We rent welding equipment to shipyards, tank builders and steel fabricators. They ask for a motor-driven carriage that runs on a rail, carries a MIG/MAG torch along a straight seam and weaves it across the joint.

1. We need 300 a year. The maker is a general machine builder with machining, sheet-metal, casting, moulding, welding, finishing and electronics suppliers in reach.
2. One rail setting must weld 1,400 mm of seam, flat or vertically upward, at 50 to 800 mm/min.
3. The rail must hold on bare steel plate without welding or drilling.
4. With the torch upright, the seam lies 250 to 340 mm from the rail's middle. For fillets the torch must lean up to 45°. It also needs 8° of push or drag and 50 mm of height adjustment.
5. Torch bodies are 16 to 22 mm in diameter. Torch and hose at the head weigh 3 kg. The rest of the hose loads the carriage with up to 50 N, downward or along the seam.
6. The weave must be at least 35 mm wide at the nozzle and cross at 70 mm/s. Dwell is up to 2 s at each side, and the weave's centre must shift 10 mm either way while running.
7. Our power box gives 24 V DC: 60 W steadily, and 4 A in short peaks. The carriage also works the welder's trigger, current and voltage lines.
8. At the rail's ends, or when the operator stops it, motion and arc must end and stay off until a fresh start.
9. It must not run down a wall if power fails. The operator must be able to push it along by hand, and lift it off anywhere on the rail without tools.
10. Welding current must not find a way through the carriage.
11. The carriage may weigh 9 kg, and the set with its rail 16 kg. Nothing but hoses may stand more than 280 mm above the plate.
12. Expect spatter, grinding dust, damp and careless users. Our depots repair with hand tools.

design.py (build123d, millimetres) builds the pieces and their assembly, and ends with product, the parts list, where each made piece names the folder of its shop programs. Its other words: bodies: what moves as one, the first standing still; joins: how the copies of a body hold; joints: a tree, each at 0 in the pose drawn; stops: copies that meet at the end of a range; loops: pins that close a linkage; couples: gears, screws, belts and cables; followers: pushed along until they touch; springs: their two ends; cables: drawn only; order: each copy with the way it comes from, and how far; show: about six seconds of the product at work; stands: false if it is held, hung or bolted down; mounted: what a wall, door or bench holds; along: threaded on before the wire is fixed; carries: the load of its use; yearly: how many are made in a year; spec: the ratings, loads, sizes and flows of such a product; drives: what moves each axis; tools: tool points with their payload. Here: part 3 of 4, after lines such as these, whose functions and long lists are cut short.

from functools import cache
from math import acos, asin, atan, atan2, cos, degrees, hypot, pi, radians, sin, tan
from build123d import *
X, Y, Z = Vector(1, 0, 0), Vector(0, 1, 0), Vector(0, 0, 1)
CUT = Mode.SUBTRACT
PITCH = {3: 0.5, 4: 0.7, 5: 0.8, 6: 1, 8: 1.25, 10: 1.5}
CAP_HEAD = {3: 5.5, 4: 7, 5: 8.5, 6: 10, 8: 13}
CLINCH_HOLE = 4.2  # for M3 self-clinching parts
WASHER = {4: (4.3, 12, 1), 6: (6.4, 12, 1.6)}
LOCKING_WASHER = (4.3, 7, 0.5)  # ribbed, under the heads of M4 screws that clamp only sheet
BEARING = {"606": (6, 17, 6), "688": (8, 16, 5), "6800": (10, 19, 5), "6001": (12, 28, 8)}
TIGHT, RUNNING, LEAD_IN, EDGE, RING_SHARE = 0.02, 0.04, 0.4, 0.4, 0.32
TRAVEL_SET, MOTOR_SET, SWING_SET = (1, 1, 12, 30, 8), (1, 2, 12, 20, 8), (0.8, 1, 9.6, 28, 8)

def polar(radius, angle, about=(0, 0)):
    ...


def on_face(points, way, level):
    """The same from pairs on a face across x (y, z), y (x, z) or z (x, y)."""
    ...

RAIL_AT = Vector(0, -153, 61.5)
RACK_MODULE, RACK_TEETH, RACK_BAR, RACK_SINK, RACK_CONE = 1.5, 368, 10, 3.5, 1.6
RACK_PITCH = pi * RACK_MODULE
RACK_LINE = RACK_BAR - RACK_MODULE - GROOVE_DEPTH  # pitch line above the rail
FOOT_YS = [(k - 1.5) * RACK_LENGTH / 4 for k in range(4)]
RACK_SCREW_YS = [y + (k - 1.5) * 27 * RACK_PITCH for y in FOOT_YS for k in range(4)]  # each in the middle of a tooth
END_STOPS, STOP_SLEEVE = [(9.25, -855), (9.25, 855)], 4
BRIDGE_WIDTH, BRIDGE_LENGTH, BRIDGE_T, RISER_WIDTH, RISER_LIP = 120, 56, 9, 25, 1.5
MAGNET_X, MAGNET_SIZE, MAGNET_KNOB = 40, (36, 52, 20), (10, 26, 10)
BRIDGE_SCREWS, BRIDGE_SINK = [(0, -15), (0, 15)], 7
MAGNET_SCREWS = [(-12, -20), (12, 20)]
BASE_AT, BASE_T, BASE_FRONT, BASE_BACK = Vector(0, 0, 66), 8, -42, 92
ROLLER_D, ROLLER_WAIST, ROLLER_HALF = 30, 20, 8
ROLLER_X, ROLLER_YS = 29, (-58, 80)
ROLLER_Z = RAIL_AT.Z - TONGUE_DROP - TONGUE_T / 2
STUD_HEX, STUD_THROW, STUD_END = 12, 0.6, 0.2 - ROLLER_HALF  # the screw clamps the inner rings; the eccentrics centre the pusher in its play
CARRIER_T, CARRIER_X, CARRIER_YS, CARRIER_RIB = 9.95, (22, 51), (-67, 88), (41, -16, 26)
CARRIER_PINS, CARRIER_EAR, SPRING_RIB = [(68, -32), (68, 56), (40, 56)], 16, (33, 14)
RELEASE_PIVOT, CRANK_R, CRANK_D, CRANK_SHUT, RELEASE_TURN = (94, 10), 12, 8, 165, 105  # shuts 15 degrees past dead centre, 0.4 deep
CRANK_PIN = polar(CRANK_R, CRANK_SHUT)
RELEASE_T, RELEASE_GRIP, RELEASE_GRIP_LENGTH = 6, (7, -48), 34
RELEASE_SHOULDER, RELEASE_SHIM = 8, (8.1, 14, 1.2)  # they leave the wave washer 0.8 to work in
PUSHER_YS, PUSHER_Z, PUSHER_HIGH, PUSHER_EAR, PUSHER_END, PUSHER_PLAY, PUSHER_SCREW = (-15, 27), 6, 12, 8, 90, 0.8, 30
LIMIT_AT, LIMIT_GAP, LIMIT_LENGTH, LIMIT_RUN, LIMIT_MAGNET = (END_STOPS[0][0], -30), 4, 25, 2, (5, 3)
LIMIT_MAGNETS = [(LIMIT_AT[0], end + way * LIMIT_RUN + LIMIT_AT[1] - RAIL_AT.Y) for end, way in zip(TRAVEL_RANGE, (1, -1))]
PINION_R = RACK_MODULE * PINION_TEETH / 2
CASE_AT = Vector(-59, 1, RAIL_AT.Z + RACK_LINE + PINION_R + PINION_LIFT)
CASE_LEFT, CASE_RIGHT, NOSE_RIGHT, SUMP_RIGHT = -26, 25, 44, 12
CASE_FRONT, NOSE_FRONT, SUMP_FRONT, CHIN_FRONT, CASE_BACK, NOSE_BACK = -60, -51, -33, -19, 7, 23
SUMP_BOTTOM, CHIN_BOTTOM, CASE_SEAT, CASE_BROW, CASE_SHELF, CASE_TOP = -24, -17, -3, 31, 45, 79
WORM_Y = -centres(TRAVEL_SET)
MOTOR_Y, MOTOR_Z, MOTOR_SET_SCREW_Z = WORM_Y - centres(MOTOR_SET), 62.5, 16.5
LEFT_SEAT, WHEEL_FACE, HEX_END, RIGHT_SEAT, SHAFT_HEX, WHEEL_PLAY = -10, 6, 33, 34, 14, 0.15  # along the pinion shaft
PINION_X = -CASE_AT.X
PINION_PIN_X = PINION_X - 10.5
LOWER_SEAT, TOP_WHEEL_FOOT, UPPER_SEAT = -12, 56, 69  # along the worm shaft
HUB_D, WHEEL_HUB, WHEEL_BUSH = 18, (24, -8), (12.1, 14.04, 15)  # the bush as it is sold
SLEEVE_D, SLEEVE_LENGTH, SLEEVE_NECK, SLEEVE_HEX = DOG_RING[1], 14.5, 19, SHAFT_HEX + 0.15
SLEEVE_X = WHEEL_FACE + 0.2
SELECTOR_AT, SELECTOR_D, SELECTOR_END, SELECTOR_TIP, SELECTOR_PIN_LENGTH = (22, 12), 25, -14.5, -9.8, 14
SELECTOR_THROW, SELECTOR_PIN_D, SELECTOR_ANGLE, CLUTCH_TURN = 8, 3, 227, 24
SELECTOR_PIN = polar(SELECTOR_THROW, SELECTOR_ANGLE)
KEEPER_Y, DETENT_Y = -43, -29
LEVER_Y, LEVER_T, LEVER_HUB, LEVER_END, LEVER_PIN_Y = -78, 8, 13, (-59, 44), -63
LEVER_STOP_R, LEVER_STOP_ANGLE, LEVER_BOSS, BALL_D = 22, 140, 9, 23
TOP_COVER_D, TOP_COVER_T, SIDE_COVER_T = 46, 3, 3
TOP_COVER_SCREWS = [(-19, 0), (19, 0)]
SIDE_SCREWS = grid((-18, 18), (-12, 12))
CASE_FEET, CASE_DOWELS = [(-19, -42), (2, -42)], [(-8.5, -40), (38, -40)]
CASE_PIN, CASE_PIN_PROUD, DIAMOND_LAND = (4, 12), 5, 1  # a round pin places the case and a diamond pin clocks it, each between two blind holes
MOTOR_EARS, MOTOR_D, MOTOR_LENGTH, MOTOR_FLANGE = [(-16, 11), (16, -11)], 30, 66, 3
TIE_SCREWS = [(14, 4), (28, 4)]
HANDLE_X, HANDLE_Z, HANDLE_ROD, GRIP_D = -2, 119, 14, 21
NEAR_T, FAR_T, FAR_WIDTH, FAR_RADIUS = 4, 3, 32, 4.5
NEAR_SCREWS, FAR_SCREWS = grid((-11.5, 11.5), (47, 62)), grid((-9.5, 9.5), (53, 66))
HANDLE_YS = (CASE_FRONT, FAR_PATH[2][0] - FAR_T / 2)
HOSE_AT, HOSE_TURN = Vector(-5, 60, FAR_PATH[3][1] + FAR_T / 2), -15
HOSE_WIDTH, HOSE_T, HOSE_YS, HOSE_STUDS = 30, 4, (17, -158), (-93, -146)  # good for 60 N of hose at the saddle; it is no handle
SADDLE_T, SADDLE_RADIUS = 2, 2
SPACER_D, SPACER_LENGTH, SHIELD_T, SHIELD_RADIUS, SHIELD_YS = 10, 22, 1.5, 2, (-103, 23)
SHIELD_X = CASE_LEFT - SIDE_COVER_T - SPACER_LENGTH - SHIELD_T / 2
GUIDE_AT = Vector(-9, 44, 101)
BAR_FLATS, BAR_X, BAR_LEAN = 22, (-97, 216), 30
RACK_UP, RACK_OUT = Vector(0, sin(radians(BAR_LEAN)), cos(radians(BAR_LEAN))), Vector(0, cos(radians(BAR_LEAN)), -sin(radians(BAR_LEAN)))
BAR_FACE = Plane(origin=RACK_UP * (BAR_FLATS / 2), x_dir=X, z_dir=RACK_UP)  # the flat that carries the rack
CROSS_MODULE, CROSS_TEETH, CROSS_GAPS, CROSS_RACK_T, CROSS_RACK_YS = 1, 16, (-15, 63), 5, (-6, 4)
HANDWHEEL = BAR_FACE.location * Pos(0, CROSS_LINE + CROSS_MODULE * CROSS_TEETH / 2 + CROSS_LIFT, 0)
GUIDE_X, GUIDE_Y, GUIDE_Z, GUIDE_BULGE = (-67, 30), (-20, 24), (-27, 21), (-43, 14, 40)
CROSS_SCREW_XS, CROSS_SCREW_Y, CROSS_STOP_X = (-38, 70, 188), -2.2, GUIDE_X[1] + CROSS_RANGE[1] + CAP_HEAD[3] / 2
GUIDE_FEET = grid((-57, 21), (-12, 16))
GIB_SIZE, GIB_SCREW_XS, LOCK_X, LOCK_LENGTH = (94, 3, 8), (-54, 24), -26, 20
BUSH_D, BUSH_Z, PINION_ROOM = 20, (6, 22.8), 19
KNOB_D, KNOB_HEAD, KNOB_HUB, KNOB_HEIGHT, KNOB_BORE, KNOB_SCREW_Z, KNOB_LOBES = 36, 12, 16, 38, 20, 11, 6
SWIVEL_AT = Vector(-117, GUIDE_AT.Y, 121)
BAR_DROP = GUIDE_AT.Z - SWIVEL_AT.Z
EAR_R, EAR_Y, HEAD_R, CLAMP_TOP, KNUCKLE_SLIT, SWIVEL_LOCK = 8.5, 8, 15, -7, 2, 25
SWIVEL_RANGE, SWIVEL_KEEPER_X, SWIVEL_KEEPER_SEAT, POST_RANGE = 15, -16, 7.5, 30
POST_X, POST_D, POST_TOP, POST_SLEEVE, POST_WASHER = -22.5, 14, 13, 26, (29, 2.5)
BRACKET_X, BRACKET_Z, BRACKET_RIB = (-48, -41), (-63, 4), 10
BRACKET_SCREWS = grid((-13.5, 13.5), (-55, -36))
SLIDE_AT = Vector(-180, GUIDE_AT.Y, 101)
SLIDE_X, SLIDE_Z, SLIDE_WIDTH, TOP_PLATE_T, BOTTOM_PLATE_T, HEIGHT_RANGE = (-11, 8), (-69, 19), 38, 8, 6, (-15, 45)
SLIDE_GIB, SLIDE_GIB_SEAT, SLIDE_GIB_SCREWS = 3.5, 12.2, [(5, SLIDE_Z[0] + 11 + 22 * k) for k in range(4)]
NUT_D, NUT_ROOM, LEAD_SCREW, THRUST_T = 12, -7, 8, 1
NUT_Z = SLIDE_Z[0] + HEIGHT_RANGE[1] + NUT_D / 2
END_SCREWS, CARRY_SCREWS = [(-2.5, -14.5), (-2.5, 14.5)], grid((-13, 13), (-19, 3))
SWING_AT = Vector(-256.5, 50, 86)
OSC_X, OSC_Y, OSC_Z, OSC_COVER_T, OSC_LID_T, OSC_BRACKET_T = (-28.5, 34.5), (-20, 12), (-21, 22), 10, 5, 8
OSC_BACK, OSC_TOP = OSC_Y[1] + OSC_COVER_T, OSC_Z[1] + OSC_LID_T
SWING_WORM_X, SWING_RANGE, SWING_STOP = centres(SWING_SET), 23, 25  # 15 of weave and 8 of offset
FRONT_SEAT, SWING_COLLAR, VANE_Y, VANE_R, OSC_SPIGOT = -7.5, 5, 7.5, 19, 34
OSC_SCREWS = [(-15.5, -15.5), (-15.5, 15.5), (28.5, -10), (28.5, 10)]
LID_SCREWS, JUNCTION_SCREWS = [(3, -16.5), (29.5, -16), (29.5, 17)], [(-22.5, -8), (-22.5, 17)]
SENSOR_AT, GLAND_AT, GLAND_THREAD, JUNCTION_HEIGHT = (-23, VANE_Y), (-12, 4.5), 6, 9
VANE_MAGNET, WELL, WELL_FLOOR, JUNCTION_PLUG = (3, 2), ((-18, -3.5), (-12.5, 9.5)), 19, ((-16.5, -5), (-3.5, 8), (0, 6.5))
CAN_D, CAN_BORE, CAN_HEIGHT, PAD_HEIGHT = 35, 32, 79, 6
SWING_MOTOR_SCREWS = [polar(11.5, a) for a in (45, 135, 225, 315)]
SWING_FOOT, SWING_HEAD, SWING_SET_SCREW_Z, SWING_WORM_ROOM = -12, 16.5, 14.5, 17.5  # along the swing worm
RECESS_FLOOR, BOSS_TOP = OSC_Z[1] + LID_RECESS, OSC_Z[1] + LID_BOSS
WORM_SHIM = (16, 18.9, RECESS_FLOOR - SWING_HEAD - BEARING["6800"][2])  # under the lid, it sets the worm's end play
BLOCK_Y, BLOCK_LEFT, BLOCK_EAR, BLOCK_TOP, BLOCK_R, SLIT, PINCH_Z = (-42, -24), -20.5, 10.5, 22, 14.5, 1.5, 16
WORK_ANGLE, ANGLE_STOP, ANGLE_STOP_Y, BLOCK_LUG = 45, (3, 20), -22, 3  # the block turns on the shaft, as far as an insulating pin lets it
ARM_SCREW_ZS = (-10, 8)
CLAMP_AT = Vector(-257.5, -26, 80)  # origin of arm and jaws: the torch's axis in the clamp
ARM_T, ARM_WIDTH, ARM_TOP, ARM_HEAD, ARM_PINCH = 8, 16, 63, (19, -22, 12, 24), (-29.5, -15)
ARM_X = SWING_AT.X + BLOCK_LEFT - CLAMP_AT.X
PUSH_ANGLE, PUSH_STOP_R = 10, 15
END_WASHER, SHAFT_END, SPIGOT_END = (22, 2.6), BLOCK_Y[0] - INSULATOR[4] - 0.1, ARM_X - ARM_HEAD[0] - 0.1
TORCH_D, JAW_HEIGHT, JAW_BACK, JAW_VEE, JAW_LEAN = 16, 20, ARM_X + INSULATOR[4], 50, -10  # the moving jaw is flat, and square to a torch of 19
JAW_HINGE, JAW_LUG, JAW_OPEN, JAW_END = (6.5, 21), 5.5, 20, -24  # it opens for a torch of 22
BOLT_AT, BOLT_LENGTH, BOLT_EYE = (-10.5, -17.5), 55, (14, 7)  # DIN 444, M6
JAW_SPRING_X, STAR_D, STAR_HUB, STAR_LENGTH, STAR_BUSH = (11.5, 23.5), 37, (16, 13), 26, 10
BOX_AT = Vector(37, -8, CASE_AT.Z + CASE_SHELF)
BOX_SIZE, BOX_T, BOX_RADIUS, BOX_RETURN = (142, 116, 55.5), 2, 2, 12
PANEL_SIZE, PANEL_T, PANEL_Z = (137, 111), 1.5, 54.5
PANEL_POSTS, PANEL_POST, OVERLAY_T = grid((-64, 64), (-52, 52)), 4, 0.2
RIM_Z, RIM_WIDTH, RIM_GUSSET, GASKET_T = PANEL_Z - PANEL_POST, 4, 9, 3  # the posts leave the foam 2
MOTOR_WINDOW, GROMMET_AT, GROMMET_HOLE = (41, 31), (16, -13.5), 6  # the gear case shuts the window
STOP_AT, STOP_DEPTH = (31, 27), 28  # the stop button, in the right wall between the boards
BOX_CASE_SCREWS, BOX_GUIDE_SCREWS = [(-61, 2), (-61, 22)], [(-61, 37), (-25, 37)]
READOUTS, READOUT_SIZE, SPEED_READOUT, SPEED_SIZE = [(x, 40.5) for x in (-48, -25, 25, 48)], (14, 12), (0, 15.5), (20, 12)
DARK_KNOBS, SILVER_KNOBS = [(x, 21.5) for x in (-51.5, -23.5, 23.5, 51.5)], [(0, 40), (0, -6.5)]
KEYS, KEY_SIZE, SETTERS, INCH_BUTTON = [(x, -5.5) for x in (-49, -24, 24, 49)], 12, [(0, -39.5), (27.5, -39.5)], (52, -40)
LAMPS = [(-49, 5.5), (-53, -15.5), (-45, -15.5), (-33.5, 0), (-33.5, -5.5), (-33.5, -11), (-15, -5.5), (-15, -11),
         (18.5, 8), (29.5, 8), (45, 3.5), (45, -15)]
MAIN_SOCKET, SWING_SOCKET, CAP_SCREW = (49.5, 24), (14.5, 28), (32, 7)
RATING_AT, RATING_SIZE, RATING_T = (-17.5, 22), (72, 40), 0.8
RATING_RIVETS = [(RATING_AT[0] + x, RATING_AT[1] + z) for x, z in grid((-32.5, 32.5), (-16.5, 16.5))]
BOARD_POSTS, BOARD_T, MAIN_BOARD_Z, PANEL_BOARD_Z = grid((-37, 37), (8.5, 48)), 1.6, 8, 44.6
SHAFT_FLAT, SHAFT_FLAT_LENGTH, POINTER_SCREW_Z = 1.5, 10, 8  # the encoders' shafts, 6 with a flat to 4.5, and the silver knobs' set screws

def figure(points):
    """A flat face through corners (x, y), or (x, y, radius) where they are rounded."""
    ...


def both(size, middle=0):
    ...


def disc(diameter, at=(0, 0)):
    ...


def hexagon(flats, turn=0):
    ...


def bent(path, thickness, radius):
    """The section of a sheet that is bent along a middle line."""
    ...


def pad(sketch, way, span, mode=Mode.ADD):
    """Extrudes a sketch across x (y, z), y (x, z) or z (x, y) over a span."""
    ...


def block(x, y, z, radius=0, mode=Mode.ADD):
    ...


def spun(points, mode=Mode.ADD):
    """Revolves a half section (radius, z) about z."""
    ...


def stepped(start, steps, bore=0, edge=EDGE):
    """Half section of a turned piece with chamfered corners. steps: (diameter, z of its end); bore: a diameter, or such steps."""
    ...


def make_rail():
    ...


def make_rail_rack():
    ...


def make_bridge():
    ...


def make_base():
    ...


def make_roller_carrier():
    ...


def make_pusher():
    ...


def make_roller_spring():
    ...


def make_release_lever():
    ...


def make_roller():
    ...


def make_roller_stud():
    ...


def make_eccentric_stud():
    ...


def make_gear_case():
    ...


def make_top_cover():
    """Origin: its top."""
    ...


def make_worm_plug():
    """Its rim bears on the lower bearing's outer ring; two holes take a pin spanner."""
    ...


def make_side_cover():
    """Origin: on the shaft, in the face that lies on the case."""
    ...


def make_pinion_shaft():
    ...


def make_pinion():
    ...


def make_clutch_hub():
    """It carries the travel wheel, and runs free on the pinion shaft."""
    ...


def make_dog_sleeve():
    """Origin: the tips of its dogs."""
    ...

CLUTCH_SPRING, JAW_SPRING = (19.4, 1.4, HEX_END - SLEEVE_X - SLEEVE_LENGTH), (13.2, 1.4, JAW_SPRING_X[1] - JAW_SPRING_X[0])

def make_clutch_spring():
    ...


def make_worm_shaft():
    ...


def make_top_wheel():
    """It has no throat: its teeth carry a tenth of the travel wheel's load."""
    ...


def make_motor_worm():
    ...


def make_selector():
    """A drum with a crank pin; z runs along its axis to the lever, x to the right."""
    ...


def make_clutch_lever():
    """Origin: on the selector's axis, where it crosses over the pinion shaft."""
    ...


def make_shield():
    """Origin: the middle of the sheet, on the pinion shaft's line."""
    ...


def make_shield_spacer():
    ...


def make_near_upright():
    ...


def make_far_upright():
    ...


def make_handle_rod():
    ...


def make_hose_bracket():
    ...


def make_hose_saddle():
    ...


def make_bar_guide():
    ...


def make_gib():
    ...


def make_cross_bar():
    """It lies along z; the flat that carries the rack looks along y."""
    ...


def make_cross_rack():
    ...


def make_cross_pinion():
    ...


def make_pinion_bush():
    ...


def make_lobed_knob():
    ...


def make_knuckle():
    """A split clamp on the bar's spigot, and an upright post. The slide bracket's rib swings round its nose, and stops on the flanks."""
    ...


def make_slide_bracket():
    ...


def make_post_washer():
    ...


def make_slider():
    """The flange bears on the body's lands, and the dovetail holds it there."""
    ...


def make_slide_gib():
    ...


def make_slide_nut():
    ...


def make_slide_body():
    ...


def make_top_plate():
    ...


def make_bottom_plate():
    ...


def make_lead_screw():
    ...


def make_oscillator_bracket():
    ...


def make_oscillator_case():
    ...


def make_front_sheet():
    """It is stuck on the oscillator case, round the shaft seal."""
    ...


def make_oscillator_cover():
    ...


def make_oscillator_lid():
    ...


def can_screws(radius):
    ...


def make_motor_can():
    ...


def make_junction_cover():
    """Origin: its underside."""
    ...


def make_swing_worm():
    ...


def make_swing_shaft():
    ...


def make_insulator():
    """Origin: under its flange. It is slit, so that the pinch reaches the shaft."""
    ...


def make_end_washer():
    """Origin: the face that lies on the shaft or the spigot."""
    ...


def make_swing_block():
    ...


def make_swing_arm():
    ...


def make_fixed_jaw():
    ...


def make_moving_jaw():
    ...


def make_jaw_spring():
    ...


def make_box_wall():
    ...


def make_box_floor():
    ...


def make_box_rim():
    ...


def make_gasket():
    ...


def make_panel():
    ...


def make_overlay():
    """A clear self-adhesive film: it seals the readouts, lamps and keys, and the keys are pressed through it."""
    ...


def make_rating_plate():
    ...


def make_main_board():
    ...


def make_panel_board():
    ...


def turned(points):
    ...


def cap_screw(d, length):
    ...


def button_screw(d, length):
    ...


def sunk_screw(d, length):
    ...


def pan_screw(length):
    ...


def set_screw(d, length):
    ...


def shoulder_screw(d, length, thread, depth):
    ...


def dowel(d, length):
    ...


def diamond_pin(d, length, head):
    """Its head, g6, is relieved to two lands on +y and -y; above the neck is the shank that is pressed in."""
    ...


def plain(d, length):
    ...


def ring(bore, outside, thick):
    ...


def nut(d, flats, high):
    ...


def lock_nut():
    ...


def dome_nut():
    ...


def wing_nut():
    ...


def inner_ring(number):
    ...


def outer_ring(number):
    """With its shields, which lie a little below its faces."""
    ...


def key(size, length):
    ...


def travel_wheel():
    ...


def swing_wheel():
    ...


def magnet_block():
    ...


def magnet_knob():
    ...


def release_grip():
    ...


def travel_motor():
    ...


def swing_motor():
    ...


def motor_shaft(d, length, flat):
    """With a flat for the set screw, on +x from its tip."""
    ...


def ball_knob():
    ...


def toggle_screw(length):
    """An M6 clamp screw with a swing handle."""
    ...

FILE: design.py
def handle_grip():
    length = HANDLE_YS[1] - HANDLE_YS[0]
    with BuildPart() as part:
        spun(stepped(0, [(GRIP_D + 1, 7), (GRIP_D, length - 7), (GRIP_D + 1, length)], HANDLE_ROD - 0.4, edge=0))
        with BuildSketch(Plane.XY.offset(9)):
            with PolarLocations(GRIP_D / 2 + 0.5, 10):
                Circle(1.7)
        extrude(amount=length - 18, mode=CUT)
    return part.part


def gland():
    with BuildPart() as part:
        spun([(3.1, -GLAND_THREAD), (5, -GLAND_THREAD), (5, 5), (6, 5), (6, 13, 2.5), (3.1, 13)])
        add(nut(8, 11, 3))
    return part.part


def grommet():
    return turned(stepped(-1.2, [(GROMMET_HOLE + 2, 0), (GROMMET_HOLE, BOX_T), (GROMMET_HOLE + 2, BOX_T + 1.2)], 3))


def junction_plug():
    with BuildPart() as part:
        block(*JUNCTION_PLUG, 1)
    return part.part


def eye_bolt():
    with BuildPart() as part:
        pad(disc(6), X, (4, BOLT_LENGTH))
        pad(disc(BOLT_EYE[0]), Z, both(BOLT_EYE[1]))
        pad(disc(6.03), Z, both(BOLT_EYE[1]), CUT)
    return part.part


def star_knob():
    """Its steel bush reaches through the spring and bears on the jaw."""
    with BuildPart() as part:
        spun(stepped(0, [STAR_HUB, (STAR_D, STAR_LENGTH)], 6, edge=1.2))
        spun(stepped(-JAW_SPRING[2], [(STAR_BUSH, 2)], 6, edge=0))
        with BuildSketch(Plane.XY.offset(STAR_HUB[1])):
            with PolarLocations(STAR_D / 2 + 1, 7):
                Circle(4.8)
        extrude(amount=STAR_LENGTH, mode=CUT)
    return part.part


def socket(thread, flange, barrel, reach, pins):
    """A round panel socket: its flange lies on z = 0."""
    with BuildPart() as part:
        spun(stepped(-10, [(thread, 0), (flange, 2), (barrel, reach)]))
        pad(disc(barrel - 3), Z, (2, reach), CUT)
        with BuildSketch(Plane.XY.offset(2)):
            with PolarLocations(barrel / 4, pins):
                Circle(0.6)
        extrude(amount=reach - 4)
    return part.part


def swing_plug():
    return turned([(7.5, 4), (9.5, 4), (9.5, 22), (8.2, 23), (8.2, 30), (8.8, 31), (8.8, 38), (5, 43), (4.6, 66), (0, 66), (0, 9), (7.5, 9)])


def dust_cap():
    """It hangs on its strap; origin at the strap's eye, z out of the wall."""
    with BuildPart() as part:
        pad(bent([(-3, -2), (-11, -7), (-8, -24), (5, -24), (9, -17)], 1.2, 4), Z, (0, 10))
        pad(disc(9), Z, (0, 1.2))
        pad(disc(3.2), Z, (0, 1.2), CUT)
        pad(disc(6.2), Z, (1.2, 10), CUT)
        with Locations(Plane(origin=(11, -14, 12), z_dir=(0.5, -0.45, 0.75)).location):
            Cylinder(10.5, 9, align=(Align.CENTER, Align.CENTER, Align.MIN))
            Cylinder(8.5, 7, align=(Align.CENTER, Align.CENTER, Align.MIN), mode=CUT)
        pad(disc(4, (6.5, -21)), Z, (5, 13))
    return part.part


@cache
def rivet(grip):
    return turned([(0, -grip - 1.2), (1.2, -grip - 0.8), (1.75, -grip), (1, -grip), (1, 0), (1.75, 0), (1.2, 0.8), (0, 1.2)])


@cache
def board_spacer():
    length = PANEL_BOARD_Z - MAIN_BOARD_Z - BOARD_T
    with BuildPart() as part:
        pad(hexagon(5.5), Z, (0, length))
        pad(disc(3), Z, (-6, 0))
        pad(disc(3), Z, (length - 8, length), CUT)
    return part.part


PANEL_GAP = PANEL_Z + PANEL_T - PANEL_BOARD_Z - BOARD_T  # from the panel board to the panel's face


@cache
def readout(wide, high):
    with BuildPart() as part:
        block(both(wide), both(high), (0, PANEL_GAP), 1)
    return part.part


@cache
def panel_key():
    with BuildPart() as part:
        block(both(6), both(6), (0, 6))
        block(both(KEY_SIZE), both(KEY_SIZE), (6, PANEL_GAP - 0.6), 1.5)
        pad(disc(4), Z, (6, PANEL_GAP))
    return part.part


@cache
def encoder():
    with BuildPart() as part:
        block(both(12), both(12), (0, 6), 1)
        spun(stepped(6, [(7, PANEL_GAP + 0.5)], 6, edge=0))
    return part.part


@cache
def encoder_shaft():
    length = PANEL_GAP + OVERLAY_T + 6
    with BuildPart() as part:
        add(dowel(6, length))
        block((-6, -SHAFT_FLAT), both(6), (length - SHAFT_FLAT_LENGTH, length), mode=CUT)
    return part.part


@cache
def setter():
    """A panel potentiometer: its shoulder lies on z = 0."""
    return turned([(0, -10), (8, -10), (8, 0), (3.5, 0), (3.5, 5), (3, 5), (3, 0.5), (0, 0.5)])


@cache
def pointer_knob(screwed):
    """A metal knob has a set screw on the shaft's flat; a plastic one has the flat in its bore, and is pushed on."""
    with BuildPart() as part:
        spun([(3, 0), (7, 0), (6.3, 15), (5.3, 16), (0, 16), (0, 11), (3, 11)])
        pad(figure([(5, 0), (9, 0), (9, 2), (5, 13)]), Y, both(1.6))
        if screwed:
            pad(disc(3, (0, POINTER_SCREW_Z)), X, (-7, 0), CUT)
        else:
            block((-4, -SHAFT_FLAT), both(6), (2, 11))
    return part.part


@cache
def skirted_knob():
    with BuildPart() as part:
        spun([(6.5, 0), (10.5, 0), (10.5, 2), (8, 5), (7.2, 17), (5.6, 17), (5.6, 17.5), (0, 17.5), (0, 13), (3, 13), (3, 3.5), (6.5, 3.5)])
        with BuildSketch(Plane.XY.offset(6)):
            with PolarLocations(8.1, 12):
                Circle(1.1)
        extrude(amount=12, mode=CUT)
    return part.part


def stop_button():
    """A latching mushroom button: its flange lies on z = 0."""
    return turned(stepped(-STOP_DEPTH, [(15, -10), (16, 0), (22, 2.5), (16, 10), (29, 22)]))


def inch_boot():
    with BuildPart() as part:
        add(nut(7, 13.5, 4))
        spun([(3.5, 4), (6, 4), (5, 9, 3), (0, 9), (0, 7), (3.5, 7)])
    return part.part


# ================================================================ places
def frame(at, way, side=None):
    """A place at a point, with z along way and x toward side."""
    return Plane(origin=at, x_dir=side, z_dir=way).location


def copies(origin, places, shape):
    return [origin * place * shape for place in places]


def up(z, turn=0):
    return Pos(0, 0, z) * Rot(0, 0, turn)


TRAVEL_RATIO, MOTOR_RATIO, SWING_RATIO = (gears[3] / gears[1] for gears in (TRAVEL_SET, MOTOR_SET, SWING_SET))
ROLL = -degrees(((CASE_AT.Y - RAIL_AT.Y) % RACK_PITCH - RACK_PITCH / 2) / PINION_R)  # brings the pinion into mesh where it stands
RAIL, BASE, CASE, GUIDE, SWIVEL, SLIDE, SWING, CLAMP, BOX = (
    Pos(at) for at in (RAIL_AT, BASE_AT, CASE_AT, GUIDE_AT, SWIVEL_AT, SLIDE_AT, SWING_AT, CLAMP_AT, BOX_AT))
FEET = [Pos(0, RAIL_AT.Y + y, MAGNET_SIZE[2]) for y in FOOT_YS]
MAGNETS = [foot * Pos(side * MAGNET_X, 0, 0) for foot in FEET for side in (-1, 1)]
ROLLERS = [Pos(side * ROLLER_X, y, ROLLER_Z) for side in (-1, 1) for y in ROLLER_YS]
ROLLER_SEATS = [roller * up(z) for roller in ROLLERS for z in (-ROLLER_HALF, ROLLER_HALF - BEARING["688"][2])]
CARRIER, RELEASE = BASE * up(BASE_T), BASE * Pos(*RELEASE_PIVOT, 0)
SPRING_SEATS = [CARRIER * place for place in on_face([(y, PUSHER_Z) for y in PUSHER_YS], X, CARRIER_X[1])]
LIMIT = Pos(*LIMIT_AT, RAIL_AT.Z + LIMIT_GAP)
SHAFT = frame(CASE_AT, X, -Y) * up(0, ROLL)
WORM = frame(CASE_AT + Y * WORM_Y, Z, Y) * up(0, ROLL * TRAVEL_RATIO)
MOTOR_AT = CASE_AT + Vector(0, MOTOR_Y, MOTOR_Z)
MOTOR, ROTOR = frame(MOTOR_AT + X * CASE_RIGHT, X, Y), frame(MOTOR_AT, X, Y) * up(0, -ROLL * TRAVEL_RATIO * MOTOR_RATIO)
LEVER_AT = CASE_AT + Vector(SELECTOR_AT[0], 0, SELECTOR_AT[1])
LEVER, SELECTOR = Pos(LEVER_AT), frame(LEVER_AT, -Y, X)
DETENT = frame(LEVER_AT + Y * DETENT_Y, X)
HANDLE, HOSE = CASE * Pos(HANDLE_X, 0, 0), CASE * Pos(HOSE_AT) * up(0, HOSE_TURN)
ROD = frame(CASE_AT + Vector(HANDLE_X, HANDLE_YS[0], HANDLE_Z), Y)
BAR_TOP, HAND = GUIDE * BAR_FACE.location, GUIDE * HANDWHEEL
GIB_Y = BAR_FLATS / 2

KNOBS = [HAND * up(BUSH_Z[1] + 0.1), SLIDE * up(SLIDE_Z[1] + TOP_PLATE_T + THRUST_T, 20)]
OUTPUT, SWING_WORM = frame(SWING_AT, Y, X), frame(SWING_AT + X * SWING_WORM_X, Z, -X)
CAN = SWING * Pos(SWING_WORM_X, 0, OSC_TOP)
END_SEATS = [frame(SWING_AT + Y * SHAFT_END, -Y), frame(CLAMP_AT + X * SPIGOT_END, -X)]
STAR = frame(CLAMP_AT + Vector(JAW_SPRING_X[1], BOLT_AT[1], 0), X)
PANEL_STACK = PANEL_T + OVERLAY_T
PANEL_FACE, PANEL_PARTS = BOX * up(PANEL_Z + PANEL_STACK), BOX * up(PANEL_BOARD_Z + BOARD_T)
STOP_WALL = BOX * frame((BOX_SIZE[0] / 2, *STOP_AT), X)
NEAR_WALL, FAR_WALL = BOX * frame((0, -BOX_SIZE[1] / 2, 0), -Y, X), BOX * frame((SWING_SOCKET[0], BOX_SIZE[1] / 2, SWING_SOCKET[1]), Y, X)
POINTERS = [Pos(*at, 0) * up(0, turn) for at, turn in zip(DARK_KNOBS + SILVER_KNOBS, (-20, -15, -20, -20, 175, -20))]


def level(points, z=0):
    return [Pos(x, y, z) for x, y in points]


if __name__ == "__main__":
    assembly = Compound(children=[
        RAIL * make_rail(),  # Rail-1
        RAIL * up(RACK_LINE) * make_rail_rack(),  # Rail rack-1
        *copies(RAIL, level([(0, y) for y in RACK_SCREW_YS], RACK_LINE + RACK_MODULE - RACK_SINK - 0.04), sunk_screw(3, 12)),  # Rack screw
        *copies(RAIL, level(END_STOPS), ring(4.3, CAP_HEAD[4], STOP_SLEEVE)),  # Stop sleeve
        *copies(RAIL, level(END_STOPS, STOP_SLEEVE), cap_screw(4, 10)),  # End stop
        *copies(RAIL, level(LIMIT_MAGNETS, -LIMIT_MAGNET[1]), plain(*LIMIT_MAGNET)),  # Limit magnet
        *copies(Pos(), FEET, make_bridge()),  # Bridge
        *[foot * place * cap_screw(5, 25) for foot in FEET for place in on_face(BRIDGE_SCREWS, -Z, BRIDGE_SINK)],  # Bridge screw
        *copies(Pos(), MAGNETS, magnet_block()),  # Magnet
        *copies(Pos(), MAGNETS, magnet_knob()),  # Magnet knob
        *[magnet * place * sunk_screw(4, 16) for magnet in MAGNETS for place in level(MAGNET_SCREWS, BRIDGE_T - 0.04)],  # Magnet screw

        BASE * make_base(),  # Base-1
        LIMIT * dowel(6, LIMIT_LENGTH),  # Limit switch-1
        *copies(Pos(), ROLLERS, make_roller()),  # Roller
        *copies(Pos(), ROLLER_SEATS, outer_ring("688")),  # Roller bearing outer
        *copies(Pos(), ROLLER_SEATS, inner_ring("688")),  # Roller bearing inner
        *[roller * up(-3) * ring(8.1, 10, 6) for roller in ROLLERS],  # Roller spacer
        *copies(Pos(), ROLLERS[:2], make_roller_stud()),  # Roller stud
        *copies(Pos(), ROLLERS[2:], make_eccentric_stud()),  # Eccentric stud
        *[roller * up(-ROLLER_HALF - WASHER[4][2]) * ring(*WASHER[4]) for roller in ROLLERS],  # Roller washer
        *[roller * frame((0, 0, -ROLLER_HALF - WASHER[4][2]), -Z) * button_screw(4, 8) for roller in ROLLERS],  # Roller screw
        *copies(BASE, level([(-ROLLER_X, y) for y in ROLLER_YS], BASE_T - 0.04), sunk_screw(4, 16)),  # Stud screw
        *copies(CARRIER, level([(ROLLER_X, y + STUD_THROW) for y in ROLLER_YS], CARRIER_T - 0.04), sunk_screw(4, 16)),  # Stud screw
        CARRIER * make_roller_carrier(),  # Roller carrier-1
        *copies(CARRIER, level(CARRIER_PINS, 10), shoulder_screw(8, 10, 6, 7.5)),  # Carrier screw
        CARRIER * make_pusher(),  # Pusher-1
        *copies(Pos(), SPRING_SEATS, make_roller_spring()),  # Roller spring
        *[seat * up(PUSHER_SCREW) * shoulder_screw(6, PUSHER_SCREW, 5, 8) for seat in SPRING_SEATS],  # Pusher screw
        RELEASE * make_release_lever(),  # Release lever-1
        RELEASE * Pos(*CRANK_PIN, -RELEASE_T) * dowel(CRANK_D, RELEASE_T + BASE_T + PUSHER_HIGH),  # Crank pin-1
        RELEASE * frame((*RELEASE_GRIP, -RELEASE_T / 2), -Y, X) * release_grip(),  # Release grip-1
        RELEASE * up(-RELEASE_T - 0.5) * ring(8.4, 16, 0.5),  # Wave washer-1
        RELEASE * up(-RELEASE_SHOULDER) * ring(*RELEASE_SHIM),  # Release shim-1
        RELEASE * frame((0, 0, -RELEASE_SHOULDER), -Z) * shoulder_screw(8, RELEASE_SHOULDER, 6, 7.5),  # Release pivot-1

        CASE * make_gear_case(),  # Gear case-1
        CASE * Pos(*CASE_DOWELS[0], CASE_SEAT - CASE_PIN_PROUD) * dowel(*CASE_PIN),  # Case dowel-1
        CASE * Pos(*CASE_DOWELS[1], CASE_SEAT - CASE_PIN_PROUD) * diamond_pin(*CASE_PIN, CASE_PIN_PROUD),  # Diamond pin-1
        *copies(CASE, on_face(CASE_FEET, -Z, CASE_SEAT - BASE_T), cap_screw(6, 20)),  # Case screw
        SHAFT * make_pinion_shaft(),  # Pinion shaft-1
        *copies(SHAFT, [up(LEFT_SEAT - 8), up(RIGHT_SEAT)], outer_ring("6001")),  # Output bearing outer
        *copies(SHAFT, [up(LEFT_SEAT - 8), up(RIGHT_SEAT)], inner_ring("6001")),  # Output bearing inner
        SHAFT * make_clutch_hub(),  # Clutch hub-1
        SHAFT * up(WHEEL_FACE - WHEEL_BUSH[2]) * ring(*WHEEL_BUSH),  # Wheel bush-1
        SHAFT * travel_wheel(),  # Travel wheel-1
        SHAFT * up(SLEEVE_X) * make_dog_sleeve(),  # Dog sleeve-1
        SHAFT * up(SLEEVE_X + SLEEVE_LENGTH) * make_clutch_spring(),  # Clutch spring-1
        SHAFT * up(HEX_END) * ring(12.1, 19.8, RIGHT_SEAT - HEX_END),  # Spring seat-1
        SHAFT * up(PINION_X) * make_pinion(),  # Pinion-1
        SHAFT * frame((-10, 0, PINION_PIN_X), X) * dowel(4, 20),  # Pinion pin-1
        CASE * Pos(CASE_LEFT, 0, 0) * make_side_cover(),  # Side cover-1
        CASE * Pos(0, WORM_Y, 0) * make_worm_plug(),  # Worm plug-1
        WORM * make_worm_shaft(),  # Worm shaft-1
        *copies(WORM, [up(LOWER_SEAT - 5), up(UPPER_SEAT)], outer_ring("688")),  # Worm bearing outer
        *copies(WORM, [up(LOWER_SEAT - 5), up(UPPER_SEAT)], inner_ring("688")),  # Worm bearing inner
        WORM * up(MOTOR_Z) * make_top_wheel(),  # Top wheel-1
        WORM * Pos(0, 2.8, TOP_WHEEL_FOOT + 2) * key(2, 10),  # Top key-1
        CASE * Pos(0, WORM_Y, CASE_TOP) * make_top_cover(),  # Top cover-1
        *copies(CASE * Pos(0, WORM_Y, 0), level(TOP_COVER_SCREWS, CASE_TOP - 0.04), sunk_screw(3, 8)),  # Cover screw
        MOTOR * travel_motor(),  # Travel motor-1
        ROTOR * up(-6) * motor_shaft(5, CASE_RIGHT + 12, 26),  # Travel rotor-1
        ROTOR * make_motor_worm(),  # Motor worm-1
        ROTOR * frame((6, 0, MOTOR_SET_SCREW_Z), X) * set_screw(3, 4),  # Worm set screw-1
        *copies(MOTOR, level(MOTOR_EARS, MOTOR_FLANGE), cap_screw(3, 10)),  # Motor screw
        SELECTOR * make_selector(),  # Selector-1
        SELECTOR * Pos(*SELECTOR_PIN, -SELECTOR_TIP) * dowel(SELECTOR_PIN_D, SELECTOR_PIN_LENGTH),  # Selector pin-1
        frame(LEVER_AT + Vector(SELECTOR_D / 2 + 9.6, KEEPER_Y, 0), X) * set_screw(5, 12),  # Keeper screw-1
        DETENT * turned([(1.8, 12.7), (3, 12.7), (3, 26.7), (0, 26.7), (0, 17), (1.8, 17)]),  # Detent-1
        DETENT * up(NOSE_RIGHT - SELECTOR_AT[0]) * nut(6, 10, 3),  # Detent nut-1
        DETENT * up(13.4) * Sphere(1.75),  # Detent ball-1
        LEVER * make_clutch_lever(),  # Clutch lever-1
        LEVER * Pos(0, LEVER_PIN_Y, -6) * dowel(3, 12),  # Lever pin-1
        LEVER * on_face([polar(LEVER_STOP_R, LEVER_STOP_ANGLE)], Y, NOSE_FRONT - 12)[0] * dowel(5, 16),  # Lever stop-1
        LEVER * frame((LEVER_END[0], LEVER_Y + LEVER_T / 2, LEVER_END[1]), -X) * ball_knob(),  # Ball knob-1

        CASE * Pos(SHIELD_X, 0, 0) * make_shield(),  # Shield-1
        *copies(CASE, on_face(SIDE_SCREWS, -X, CASE_LEFT - SIDE_COVER_T), make_shield_spacer()),  # Shield spacer
        *copies(CASE, on_face(SIDE_SCREWS, -X, SHIELD_X - SHIELD_T / 2), button_screw(4, 35)),  # Shield screw
        HANDLE * Pos(0, CASE_FRONT, 0) * make_near_upright(),  # Near upright-1
        HANDLE * make_far_upright(),  # Far upright-1
        *copies(HANDLE, on_face(NEAR_SCREWS, -Y, CASE_FRONT - NEAR_T), button_screw(4, 12)),  # Upright screw
        *copies(HANDLE, on_face(FAR_SCREWS, Y, CASE_BACK + FAR_T), ring(*LOCKING_WASHER)),  # Locking washer
        *copies(HANDLE, on_face(FAR_SCREWS, Y, CASE_BACK + FAR_T + LOCKING_WASHER[2]), button_screw(4, 12)),  # Upright screw
        ROD * make_handle_rod(),  # Handle rod-1
        ROD * handle_grip(),  # Handle grip-1
        *copies(HANDLE, [frame((0, CASE_FRONT - NEAR_T, HANDLE_Z), -Y, X), frame((0, HANDLE_YS[1] + FAR_T, HANDLE_Z), Y, X)], dome_nut()),  # Dome nut
        HOSE * make_hose_bracket(),  # Hose bracket-1
        HOSE * up(HOSE_T) * ring(*WASHER[6]),  # Bracket washer-1
        HOSE * up(HOSE_T + WASHER[6][2]) * cap_screw(6, 16),  # Bracket screw-1
        HOSE * frame((0, 0, -FAR_T), -Z, X) * lock_nut(),  # Bracket nut-1
        *copies(HOSE, level([(0, y) for y in HOSE_STUDS]), turned([(0, 0), (2.5, 0), (2.5, 15.4), (1.9, 16), (0, 16)])),  # Hose stud
        HOSE * up(HOSE_T) * make_hose_saddle(),  # Hose saddle-1
        *copies(HOSE, [Pos(0, y, 0) * up(HOSE_T + SADDLE_T, turn) for y, turn in zip(HOSE_STUDS, (120, 65))], wing_nut()),  # Wing nut

        GUIDE * make_bar_guide(),  # Bar guide-1
        *copies(GUIDE, on_face(GUIDE_FEET, -Z, GUIDE_Z[0] - BASE_T + 0.04), sunk_screw(6, 16)),  # Guide screw
        *copies(CASE, on_face(TIE_SCREWS, Y, GUIDE_AT.Y + GUIDE_BULGE[2] - 18 - CASE_AT.Y), cap_screw(5, 50)),  # Tie screw
        GUIDE * Pos(0, GIB_Y, 0) * make_gib(),  # Gib-1
        *copies(GUIDE, on_face([(x, 0) for x in GIB_SCREW_XS], Y, GIB_Y + GIB_SIZE[1] + 11), set_screw(4, 12)),  # Gib screw
        GUIDE * frame((LOCK_X, GIB_Y + GIB_SIZE[1] + LOCK_LENGTH, 0), Y, (-0.8, 0, -0.6)) * toggle_screw(LOCK_LENGTH),  # Bar lock-1
        frame(GUIDE_AT, X, RACK_OUT) * make_cross_bar(),  # Cross bar-1
        BAR_TOP * make_cross_rack(),  # Cross rack-1
        *copies(BAR_TOP, level([(x, CROSS_SCREW_Y) for x in CROSS_SCREW_XS], CROSS_RACK_T - 0.04), sunk_screw(3, 10)),  # Cross rack screw
        BAR_TOP * Pos(CROSS_STOP_X, CROSS_SCREW_Y, CROSS_RACK_T) * cap_screw(3, 10),  # Bar stop-1
        HAND * make_cross_pinion(),  # Cross pinion-1
        HAND * make_pinion_bush(),  # Pinion bush-1
        *copies(Pos(), KNOBS, make_lobed_knob()),  # Lobed knob
        *[knob * frame((4 - RUNNING / 2 + 4, 0, KNOB_SCREW_Z), X) * set_screw(4, 4) for knob in KNOBS],  # Knob screw

        SWIVEL * make_knuckle(),  # Knuckle-1
        SWIVEL * frame((SWIVEL_KEEPER_X, -SWIVEL_KEEPER_SEAT - 10, BAR_DROP), -Y) * shoulder_screw(5, 10, 4, 7),  # Swivel keeper-1
        SWIVEL * frame((0, EAR_Y, 0), Y) * ring(*WASHER[6]),  # Lock washer-1
        SWIVEL * frame((0, EAR_Y + WASHER[6][2], 0), Y, (-0.35, 0, -1)) * toggle_screw(SWIVEL_LOCK),  # Swivel lock-1
        SWIVEL * make_slide_bracket(),  # Slide bracket-1
        SWIVEL * Pos(POST_X, 0, POST_TOP) * make_post_washer(),  # Post washer-1
        SWIVEL * Pos(POST_X, 0, POST_TOP + POST_WASHER[1]) * cap_screw(6, 16),  # Post screw-1
        *copies(SWIVEL, on_face(BRACKET_SCREWS, X, BRACKET_X[1]), cap_screw(5, 12)),  # Slider screw
        SLIDE * make_slider(),  # Slider-1
        frame(SLIDE_AT + Z * NUT_Z, X, Z) * make_slide_nut(),  # Slide nut-1
        SLIDE * make_slide_body(),  # Slide body-1
        SLIDE * make_slide_gib(),  # Slide gib-1
        *copies(SLIDE, on_face(SLIDE_GIB_SCREWS, Y, SLIDE_GIB_SEAT + 6), set_screw(3, 6)),  # Slide gib screw
        SLIDE * up(SLIDE_Z[1]) * make_top_plate(),  # Top plate-1
        SLIDE * up(SLIDE_Z[0]) * make_bottom_plate(),  # Bottom plate-1
        *copies(SLIDE, on_face(END_SCREWS, Z, SLIDE_Z[1] + TOP_PLATE_T - 0.04) + on_face(END_SCREWS, -Z, SLIDE_Z[0] - BOTTOM_PLATE_T + 0.04), sunk_screw(3, 16)),  # End screw
        SLIDE * make_lead_screw(),  # Lead screw-1
        *copies(SLIDE, [up(SLIDE_Z[1] + 2), up(SLIDE_Z[1] + TOP_PLATE_T)], ring(8.1, 12.5, THRUST_T)),  # Thrust washer

        SWING * make_oscillator_bracket(),  # Oscillator bracket-1
        *copies(SLIDE, on_face(CARRY_SCREWS, -X, SLIDE_X[0] - OSC_BRACKET_T), button_screw(4, 16)),  # Carry screw
        SWING * make_oscillator_case(),  # Oscillator case-1
        SWING * make_front_sheet(),  # Front sheet-1
        SWING * make_oscillator_cover(),  # Oscillator cover-1
        *copies(SWING, on_face(OSC_SCREWS, Y, OSC_BACK + OSC_BRACKET_T - 0.04), sunk_screw(4, 25)),  # Oscillator screw
        SWING * make_oscillator_lid(),  # Oscillator lid-1
        *copies(SWING, level(LID_SCREWS, OSC_TOP), pan_screw(10)),  # Lid screw
        CAN * up(PAD_HEIGHT) * swing_motor(),  # Swing motor-1
        SWING_WORM * up(OSC_TOP + PAD_HEIGHT - 20) * motor_shaft(6, 26, 15),  # Swing rotor-1
        *copies(CAN, on_face(SWING_MOTOR_SCREWS, -Z, RECESS_FLOOR + 0.04 - OSC_TOP), sunk_screw(3, 12)),  # Swing motor screw
        CAN * make_motor_can(),  # Motor can-1
        *copies(CAN, can_screws(CAN_D / 2 + 0.5), button_screw(3, 8)),  # Can screw
        SWING_WORM * make_swing_worm(),  # Swing worm-1
        SWING_WORM * frame((6.5, 0, SWING_SET_SCREW_Z), X) * set_screw(3, 4),  # Swing set screw-1
        SWING_WORM * up(SWING_FOOT - 6) * outer_ring("606"),  # Foot bearing outer-1
        SWING_WORM * up(SWING_FOOT - 6) * inner_ring("606"),  # Foot bearing inner-1
        SWING_WORM * up(SWING_HEAD) * outer_ring("6800"),  # Head bearing outer-1
        SWING_WORM * up(SWING_HEAD) * inner_ring("6800"),  # Head bearing inner-1
        SWING_WORM * up(RECESS_FLOOR - WORM_SHIM[2]) * ring(*WORM_SHIM),  # Worm shim-1
        OUTPUT * make_swing_shaft(),  # Swing shaft-1
        OUTPUT * swing_wheel(),  # Swing wheel-1
        OUTPUT * Pos(0, 3.5, -6) * key(4, 10),  # Swing key-1
        OUTPUT * frame((VANE_MAGNET[1] - VANE_R, 0, VANE_Y), X) * dowel(4, 24),  # Vane pin-1
        OUTPUT * frame((-VANE_R, 0, VANE_Y), X) * plain(*VANE_MAGNET),  # Vane magnet-1
        OUTPUT * frame((0, -6, ANGLE_STOP_Y), Y) * dowel(*ANGLE_STOP),  # Angle stop-1
        *copies(OUTPUT, [up(FRONT_SEAT - 8), up(OSC_Y[1])], outer_ring("6001")),  # Swing bearing outer
        *copies(OUTPUT, [up(FRONT_SEAT - 8), up(OSC_Y[1])], inner_ring("6001")),  # Swing bearing inner
        OUTPUT * up(OSC_Y[0]) * turned([(6, 0.5), (7, 0), (11, 0), (11, 4), (9.5, 4), (9.5, 1.2), (7.2, 1.2), (7.2, 3), (6, 3)]),  # Shaft seal-1
        SWING * Pos(*SENSOR_AT, -2) * dowel(6, 31),  # Centre sensor-1
        SWING * up(WELL_FLOOR) * junction_plug(),  # Junction plug-1
        SWING * up(OSC_TOP) * make_junction_cover(),  # Junction cover-1
        *copies(SWING, level(JUNCTION_SCREWS, OSC_TOP + JUNCTION_HEIGHT), pan_screw(20)),  # Junction screw
        SWING * Pos(*GLAND_AT, OSC_TOP + JUNCTION_HEIGHT) * gland(),  # Gland-1

        *copies(Pos(), [frame(SWING_AT + Y * BLOCK_Y[0], -Y, Z), frame(CLAMP_AT + X * ARM_X, X, -Y)], make_insulator()),  # Insulator
        SWING * make_swing_block(),  # Swing block-1
        SWING * frame((BLOCK_EAR, sum(BLOCK_Y) / 2, PINCH_Z), X) * cap_screw(5, 25),  # Block screw-1
        CLAMP * make_swing_arm(),  # Swing arm-1
        *copies(SWING, on_face([(sum(BLOCK_Y) / 2, z) for z in ARM_SCREW_ZS], -X, BLOCK_LEFT - ARM_T), cap_screw(5, 16)),  # Arm screw
        CLAMP * Pos(*ARM_PINCH, ARM_HEAD[3] / 2) * ring(*WASHER[6]),  # Pinch washer-1
        CLAMP * Pos(*ARM_PINCH, ARM_HEAD[3] / 2 + WASHER[6][2]) * cap_screw(6, 25),  # Pinch screw-1
        CLAMP * make_fixed_jaw(),  # Fixed jaw-1
        CLAMP * frame((JAW_BACK - 5, PUSH_STOP_R, 0), X) * dowel(4, 12),  # Push stop-1
        *copies(Pos(), END_SEATS, make_end_washer()),  # End washer
        *[seat * up(END_WASHER[1] - 0.04) * sunk_screw(4, 12) for seat in END_SEATS],  # Washer screw
        CLAMP * make_moving_jaw(),  # Moving jaw-1
        CLAMP * frame((*JAW_HINGE, -JAW_HEIGHT / 2 - 0.1), -Z) * shoulder_screw(5, 10.1, 4, 10),  # Jaw pivot-1
        CLAMP * Pos(*BOLT_AT, -JAW_HEIGHT / 2) * dowel(6, JAW_HEIGHT),  # Bolt pin-1
        CLAMP * Pos(*BOLT_AT, 0) * eye_bolt(),  # Eye bolt-1
        STAR * up(-JAW_SPRING[2]) * make_jaw_spring(),  # Jaw spring-1
        STAR * star_knob(),  # Star knob-1
        CLAMP * turned([(0, -25), (TORCH_D / 2, -25), (TORCH_D / 2, 11), (6, 14), (6, 62), (0, 62)]),  # Torch neck-1
        CLAMP * turned([(7, -74), (8, -74), (9.5, -64), (9.5, -25), (0, -25), (0, -70), (1.5, -70), (3, -50), (7.5, -50)]),  # Torch nozzle-1
        CLAMP * turned([(0, 62), (5.8, 62), (5.8, 86), (5, 87), (5, 92), (5.6, 93), (5.6, 100), (4.5, 102), (4.5, 120), (2.8, 120), (2.8, 100), (0, 100)]),  # Torch stem-1

        BOX * make_box_wall(),  # Box wall-1
        BOX * make_box_floor(),  # Box floor-1
        *copies(BOX, level(BOX_CASE_SCREWS + BOX_GUIDE_SCREWS, BOX_T), ring(*LOCKING_WASHER)),  # Locking washer
        *copies(BOX, level(BOX_CASE_SCREWS + BOX_GUIDE_SCREWS, BOX_T + LOCKING_WASHER[2]), button_screw(4, 10)),  # Box screw
        BOX * Pos(*GROMMET_AT, 0) * grommet(),  # Grommet-1
        BOX * up(RIM_Z) * make_box_rim(),  # Box rim-1
        BOX * up(RIM_Z + BOX_T) * make_gasket(),  # Gasket-1
        *copies(BOX, level(PANEL_POSTS, RIM_Z), ring(3, CLINCH_HOLE, PANEL_POST)),  # Panel post
        *copies(BOX, level(BOARD_POSTS), ring(3, CLINCH_HOLE, MAIN_BOARD_Z)),  # Standoff
        BOX * up(MAIN_BOARD_Z) * make_main_board(),  # Main board-1
        *copies(BOX, level(BOARD_POSTS, MAIN_BOARD_Z + BOARD_T), board_spacer()),  # Board spacer
        BOX * up(PANEL_BOARD_Z) * make_panel_board(),  # Panel board-1
        *copies(PANEL_PARTS, level(BOARD_POSTS), pan_screw(6)),  # Board screw
        *copies(PANEL_PARTS, level(READOUTS), readout(*READOUT_SIZE)),  # Readout
        PANEL_PARTS * Pos(*SPEED_READOUT, 0) * readout(*SPEED_SIZE),  # Speed readout-1
        *copies(PANEL_PARTS, level(KEYS), panel_key()),  # Key
        *copies(PANEL_PARTS, level(DARK_KNOBS + SILVER_KNOBS), encoder()),  # Encoder
        *copies(PANEL_PARTS * up(6), POINTERS, encoder_shaft()),  # Encoder shaft
        BOX * up(PANEL_Z) * make_panel(),  # Panel-1
        BOX * up(PANEL_Z + PANEL_T) * make_overlay(),  # Overlay-1
        *copies(PANEL_FACE, level(PANEL_POSTS), pan_screw(6)),  # Panel screw
        *copies(PANEL_FACE, level(LAMPS, -OVERLAY_T - 7), dowel(2.58, 7)),  # Light pipe
        *copies(PANEL_FACE * up(1), POINTERS[:4], pointer_knob(screwed=False)),  # Dark knob
        *copies(PANEL_FACE * up(1), POINTERS[4:], pointer_knob(screwed=True)),  # Silver knob
        *[PANEL_FACE * up(1) * knob * frame((-SHAFT_FLAT - 5, 0, POINTER_SCREW_Z), -X) * set_screw(3, 5) for knob in POINTERS[4:]],  # Silver knob screw
        *copies(PANEL_FACE, level(SETTERS, -PANEL_STACK), setter()),  # Setter
        *copies(PANEL_FACE, level(SETTERS, 0.5 - PANEL_STACK), dowel(6, PANEL_STACK + 13)),  # Setter shaft
        *copies(PANEL_FACE, level(SETTERS), nut(7, 10, 2)),  # Setter nut
        *copies(PANEL_FACE, level(SETTERS, 0.5), skirted_knob()),  # Skirted knob
        PANEL_FACE * Pos(*INCH_BUTTON, -PANEL_STACK) * turned([(0, -14), (4.75, -14), (4.75, 0), (3.5, 0), (3.5, 5.5), (2, 5.5), (2, 8.3), (0, 8.3)]),  # Inch button-1
        PANEL_FACE * Pos(*INCH_BUTTON, 0) * up(0, 10) * inch_boot(),  # Inch boot-1
        NEAR_WALL * Pos(*MAIN_SOCKET, 0) * socket(20, 29, 20, 11, 8),  # Main socket-1
        NEAR_WALL * Pos(*MAIN_SOCKET, 0) * up(-BOX_T - 3, 30) * nut(20, 23, 3),  # Main socket nut-1
        FAR_WALL * socket(16, 19, 15, 9, 10),  # Swing socket-1
        FAR_WALL * up(-BOX_T - 3) * nut(16, 19, 3),  # Swing socket nut-1
        FAR_WALL * swing_plug(),  # Swing plug-1
        STOP_WALL * stop_button(),  # Stop button-1
        STOP_WALL * up(-BOX_T - 3) * nut(16, 19, 3),  # Stop nut-1

        NEAR_WALL * Pos(*CAP_SCREW, 0) * dust_cap(),  # Dust cap-1
        NEAR_WALL * Pos(*CAP_SCREW, 1.2) * pan_screw(6),  # Cap screw-1
        NEAR_WALL * frame((*CAP_SCREW, -BOX_T), -Z) * turned(stepped(-0.9, [(CLINCH_HOLE, 0), (6.3, 1.5)], 3, edge=0)),  # Cap nut-1
        NEAR_WALL * Pos(*RATING_AT, 0) * make_rating_plate(),  # Rating plate-1
        *copies(NEAR_WALL, level(RATING_RIVETS, RATING_T), rivet(BOX_T + RATING_T)),  # Rivet
    ])


# ================================================================ product
ALU, BRONZE = "aluminium 6061-T6", "phosphor bronze"
STEEL, FREE_STEEL, CASE_STEEL = "steel C45", "free-cutting steel 11SMnPb30", "case-hardening steel 16MnCr5"
BLACK, BLUE, BRIGHT, ZINC = "#202124 paint", "#2c377e paint", "aluminium", "zinc steel"
MADE = {
    "Rail": ("aluminium 6063-T6", BRIGHT), "Rail rack": ("stainless steel 303", "steel"), "Bridge": (ALU, BLACK), "Base": (ALU, BLACK),
    "Roller": ("brass C360", "brass"), "Roller stud": (FREE_STEEL, "blackened steel"), "Eccentric stud": (FREE_STEEL, "blackened steel"),
    "Roller carrier": (ALU, BRIGHT), "Release lever": ("mild steel S235", ZINC), "Gear case": (ALU, BLACK), "Top cover": (ALU, BLACK),
    "Side cover": (ALU, BLACK), "Pinion shaft": (STEEL, "steel"), "Pinion": ("alloy steel 42CrMo4", "blackened steel"),
    "Clutch hub": (CASE_STEEL, "steel"), "Dog sleeve": (CASE_STEEL, "steel"), "Clutch spring": ("spring steel", "steel"),
    "Worm shaft": (CASE_STEEL, "steel"), "Top wheel": (BRONZE, "bronze"), "Motor worm": (CASE_STEEL, "steel"), "Selector": (FREE_STEEL, ZINC),
    "Clutch lever": (ALU, BLACK), "Shield": ("brass C260", "brass"), "Shield spacer": (ALU, BRIGHT), "Near upright": ("mild steel S235", BLACK),
    "Far upright": ("structural steel S355", BLUE), "Handle rod": (ALU, BRIGHT), "Hose bracket": ("structural steel S355", ZINC),
    "Hose saddle": ("steel DC01", ZINC), "Bar guide": (ALU, BLACK), "Gib": ("brass C360", "brass"), "Cross bar": (STEEL, "copper"),
    "Cross rack": ("brass C360", "brass"), "Cross pinion": (STEEL, "steel"), "Pinion bush": (BRONZE, "bronze"), "Lobed knob": (ALU, "chrome"),
    "Slide gib": ("brass C360", "brass"), "Knuckle": (ALU, BLACK), "Slide bracket": (ALU, BLACK), "Post washer": (FREE_STEEL, ZINC), "Slider": (ALU, BRIGHT),
    "Slide nut": (BRONZE, "bronze"), "Slide body": (ALU, BRIGHT), "Top plate": (ALU, BRIGHT), "Bottom plate": (ALU, BRIGHT),
    "Lead screw": (STEEL, "steel"), "Oscillator bracket": (ALU, BLACK), "Oscillator case": (ALU, BLACK), "Oscillator cover": (ALU, BLACK),
    "Oscillator lid": (ALU, BLACK), "Motor can": (ALU, BLACK), "Junction cover": (ALU, BLACK), "Swing worm": (CASE_STEEL, "steel"),
    "Swing shaft": (STEEL, "steel"), "Insulator": ("phenolic laminate", "#a8734a plastic"),
    "End washer": ("phenolic laminate", "#a8734a plastic"), "Front sheet": ("FR4", "#a8734a plastic"),
    "Swing block": (ALU, BRIGHT), "Swing arm": (ALU, BLACK), "Fixed jaw": (ALU, BLACK), "Moving jaw": (ALU, BLACK), "Jaw spring": ("spring steel", "steel"),
    "Box wall": ("steel DC01", BLUE), "Box floor": ("steel DC01", BLUE), "Box rim": ("steel DC01", BLUE), "Panel": ("aluminium 5052-H32", "#eceef2 paint"),
    "Rating plate": ("brass C260", "brass"), "Main board": ("FR4", "green plastic"), "Panel board": ("FR4", "green plastic"),
    "Gasket": ("foam", "black rubber"), "Overlay": ("PET", "clear"), "Pusher": (STEEL, "blackened steel"), "Roller spring": ("spring steel", "steel"),
    "Worm plug": (FREE_STEEL, "blackened steel"),
}
# Set screws, shoulder screws, the rollers' screws, the worm plug and both sensors go in with medium thread locker.
# Both gear cases are packed with NLGI 1 synthetic worm-gear grease; slides, lead screw, carrier and crank get lithium grease.
STANDARD = {
    "ISO10642 M3x8": ["Cover screw"], "ISO10642 M3x10": ["Cross rack screw"], "ISO10642 M3x12": ["Rack screw", "Swing motor screw"],
    "ISO10642 M3x16": ["End screw"], "ISO10642 M4x16": ["Magnet screw", "Stud screw"], "ISO10642 M4x25": ["Oscillator screw"],
    "ISO10642 M6x16": ["Guide screw"], "ISO4762 M3x10": ["Motor screw", "Bar stop"], "ISO4762 M4x10": ["End stop"], "ISO4762 M5x12": ["Slider screw"],
    "ISO4762 M5x16": ["Arm screw"], "ISO4762 M5x25": ["Bridge screw", "Block screw"], "ISO4762 M5x50": ["Tie screw"],
    "ISO4762 M6x16": ["Post screw", "Bracket screw"], "ISO4762 M6x20": ["Case screw"], "ISO4762 M6x25": ["Pinch screw"],
    "ISO7380 M3x8": ["Can screw"], "ISO7380 M4x8": ["Roller screw"], "ISO7380 M4x10": ["Box screw"], "ISO7380 M4x12": ["Upright screw"],
    "ISO7380 M4x16": ["Carry screw"], "ISO4026 M3x5": ["Silver knob screw"],
    "ISO7380 M4x35": ["Shield screw"], "ISO7045 M3x6": ["Panel screw", "Board screw", "Cap screw"], "ISO4026 M3x6": ["Slide gib screw"],
    "ISO7045 M3x10": ["Lid screw"], "ISO7045 M3x20": ["Junction screw"], "ISO4026 M3x4": ["Worm set screw", "Swing set screw"],
    "ISO4026 M4x4": ["Knob screw"], "ISO4026 M4x12": ["Gib screw"], "ISO4026 M5x12": ["Keeper screw"],
    "ISO7040 M6": ["Bracket nut"], "ISO4035 M6": ["Detent nut"], "DIN1587 M8": ["Dome nut"], "DIN315 M5": ["Wing nut"],
    "ISO7089 M6": ["Bracket washer", "Pinch washer", "Lock washer"], "DIN137 M8": ["Wave washer"], "ISO2338 3x12": ["Lever pin"],
    "ISO2338 4x12": ["Case dowel"], "ISO2338 4x20": ["Pinion pin"], "ISO2338 6x20": ["Bolt pin"], "ISO2338 5x16": ["Lever stop"],
    "STUD M5x16": ["Hose stud"], "STANDOFF M3x8": ["Standoff"], "STANDOFF M3x4": ["Panel post"], "RIVET 2x2.8": ["Rivet"],
    "MAGNET 5x3": ["Limit magnet"], "MAGNET 3x2": ["Vane magnet"],
    "BEARING 688": ["Roller bearing outer", "Roller bearing inner", "Worm bearing outer", "Worm bearing inner"],
    "BEARING 6001": ["Output bearing outer", "Output bearing inner", "Swing bearing outer", "Swing bearing inner"],
    "BEARING 6800": ["Head bearing outer", "Head bearing inner"],
}
PLATED = ["Pinch screw", "Arm screw", "Stud screw", "Cover screw", "Upright screw", "Shield screw", "End screw"]


def thread(male, d, start, end, pitch=None, at=(0, 0)):
    return {"male": male, "d": d, "pitch": pitch or PITCH[d], "from": [*at, start], "to": [*at, end]}


def unit(name, material, finish, grams, *threads, **more):
    return {"bought": name, "material": material, "finish": finish, "grams": grams, **({"threads": list(threads)} if threads else {}), **more}


MAGNET, TORCH = "switchable magnet 450 N", "MIG display torch 16 mm"
TRAVEL_MOTOR = "brushless motor 24 V 25 W 3000 rpm 0.08 N m with Hall sensors, oval flange and spring-applied brake 24 V 5 W 0.1 N m"
SWING_MOTOR = "brushless motor 24 V 15 W with Hall sensors and 14:1 gearhead, 320 rpm 0.35 N m"
PLUNGER, ENCODER, SETTER = "ball spring plunger M6x14, 10 N", "rotary encoder EC11 with detents", "potentiometer 5 k, 16 mm"
UNITS = {
    "Magnet": unit(MAGNET, "steel", "#9da39c paint", 250, *(thread(False, 4, 0, -10, at=at) for at in MAGNET_SCREWS)),
    "Magnet knob": unit(MAGNET, "PA6", "black plastic", 10),
    "Carrier screw": unit("shoulder screw 8x10 M6", "steel", "blackened steel", 10, thread(True, 6, -10, -17.5)),
    "Release pivot": unit("shoulder screw 8x8 M6", "steel", "blackened steel", 10, thread(True, 6, -RELEASE_SHOULDER, -RELEASE_SHOULDER - 7.5)),
    "Pusher screw": unit("shoulder screw 6x30 M5", "steel", "blackened steel", 10, thread(True, 5, -PUSHER_SCREW, -PUSHER_SCREW - 8)),
    "Swivel keeper": unit("shoulder screw 5x10 M4", "steel", "steel", 3, thread(True, 4, -10, -17)),
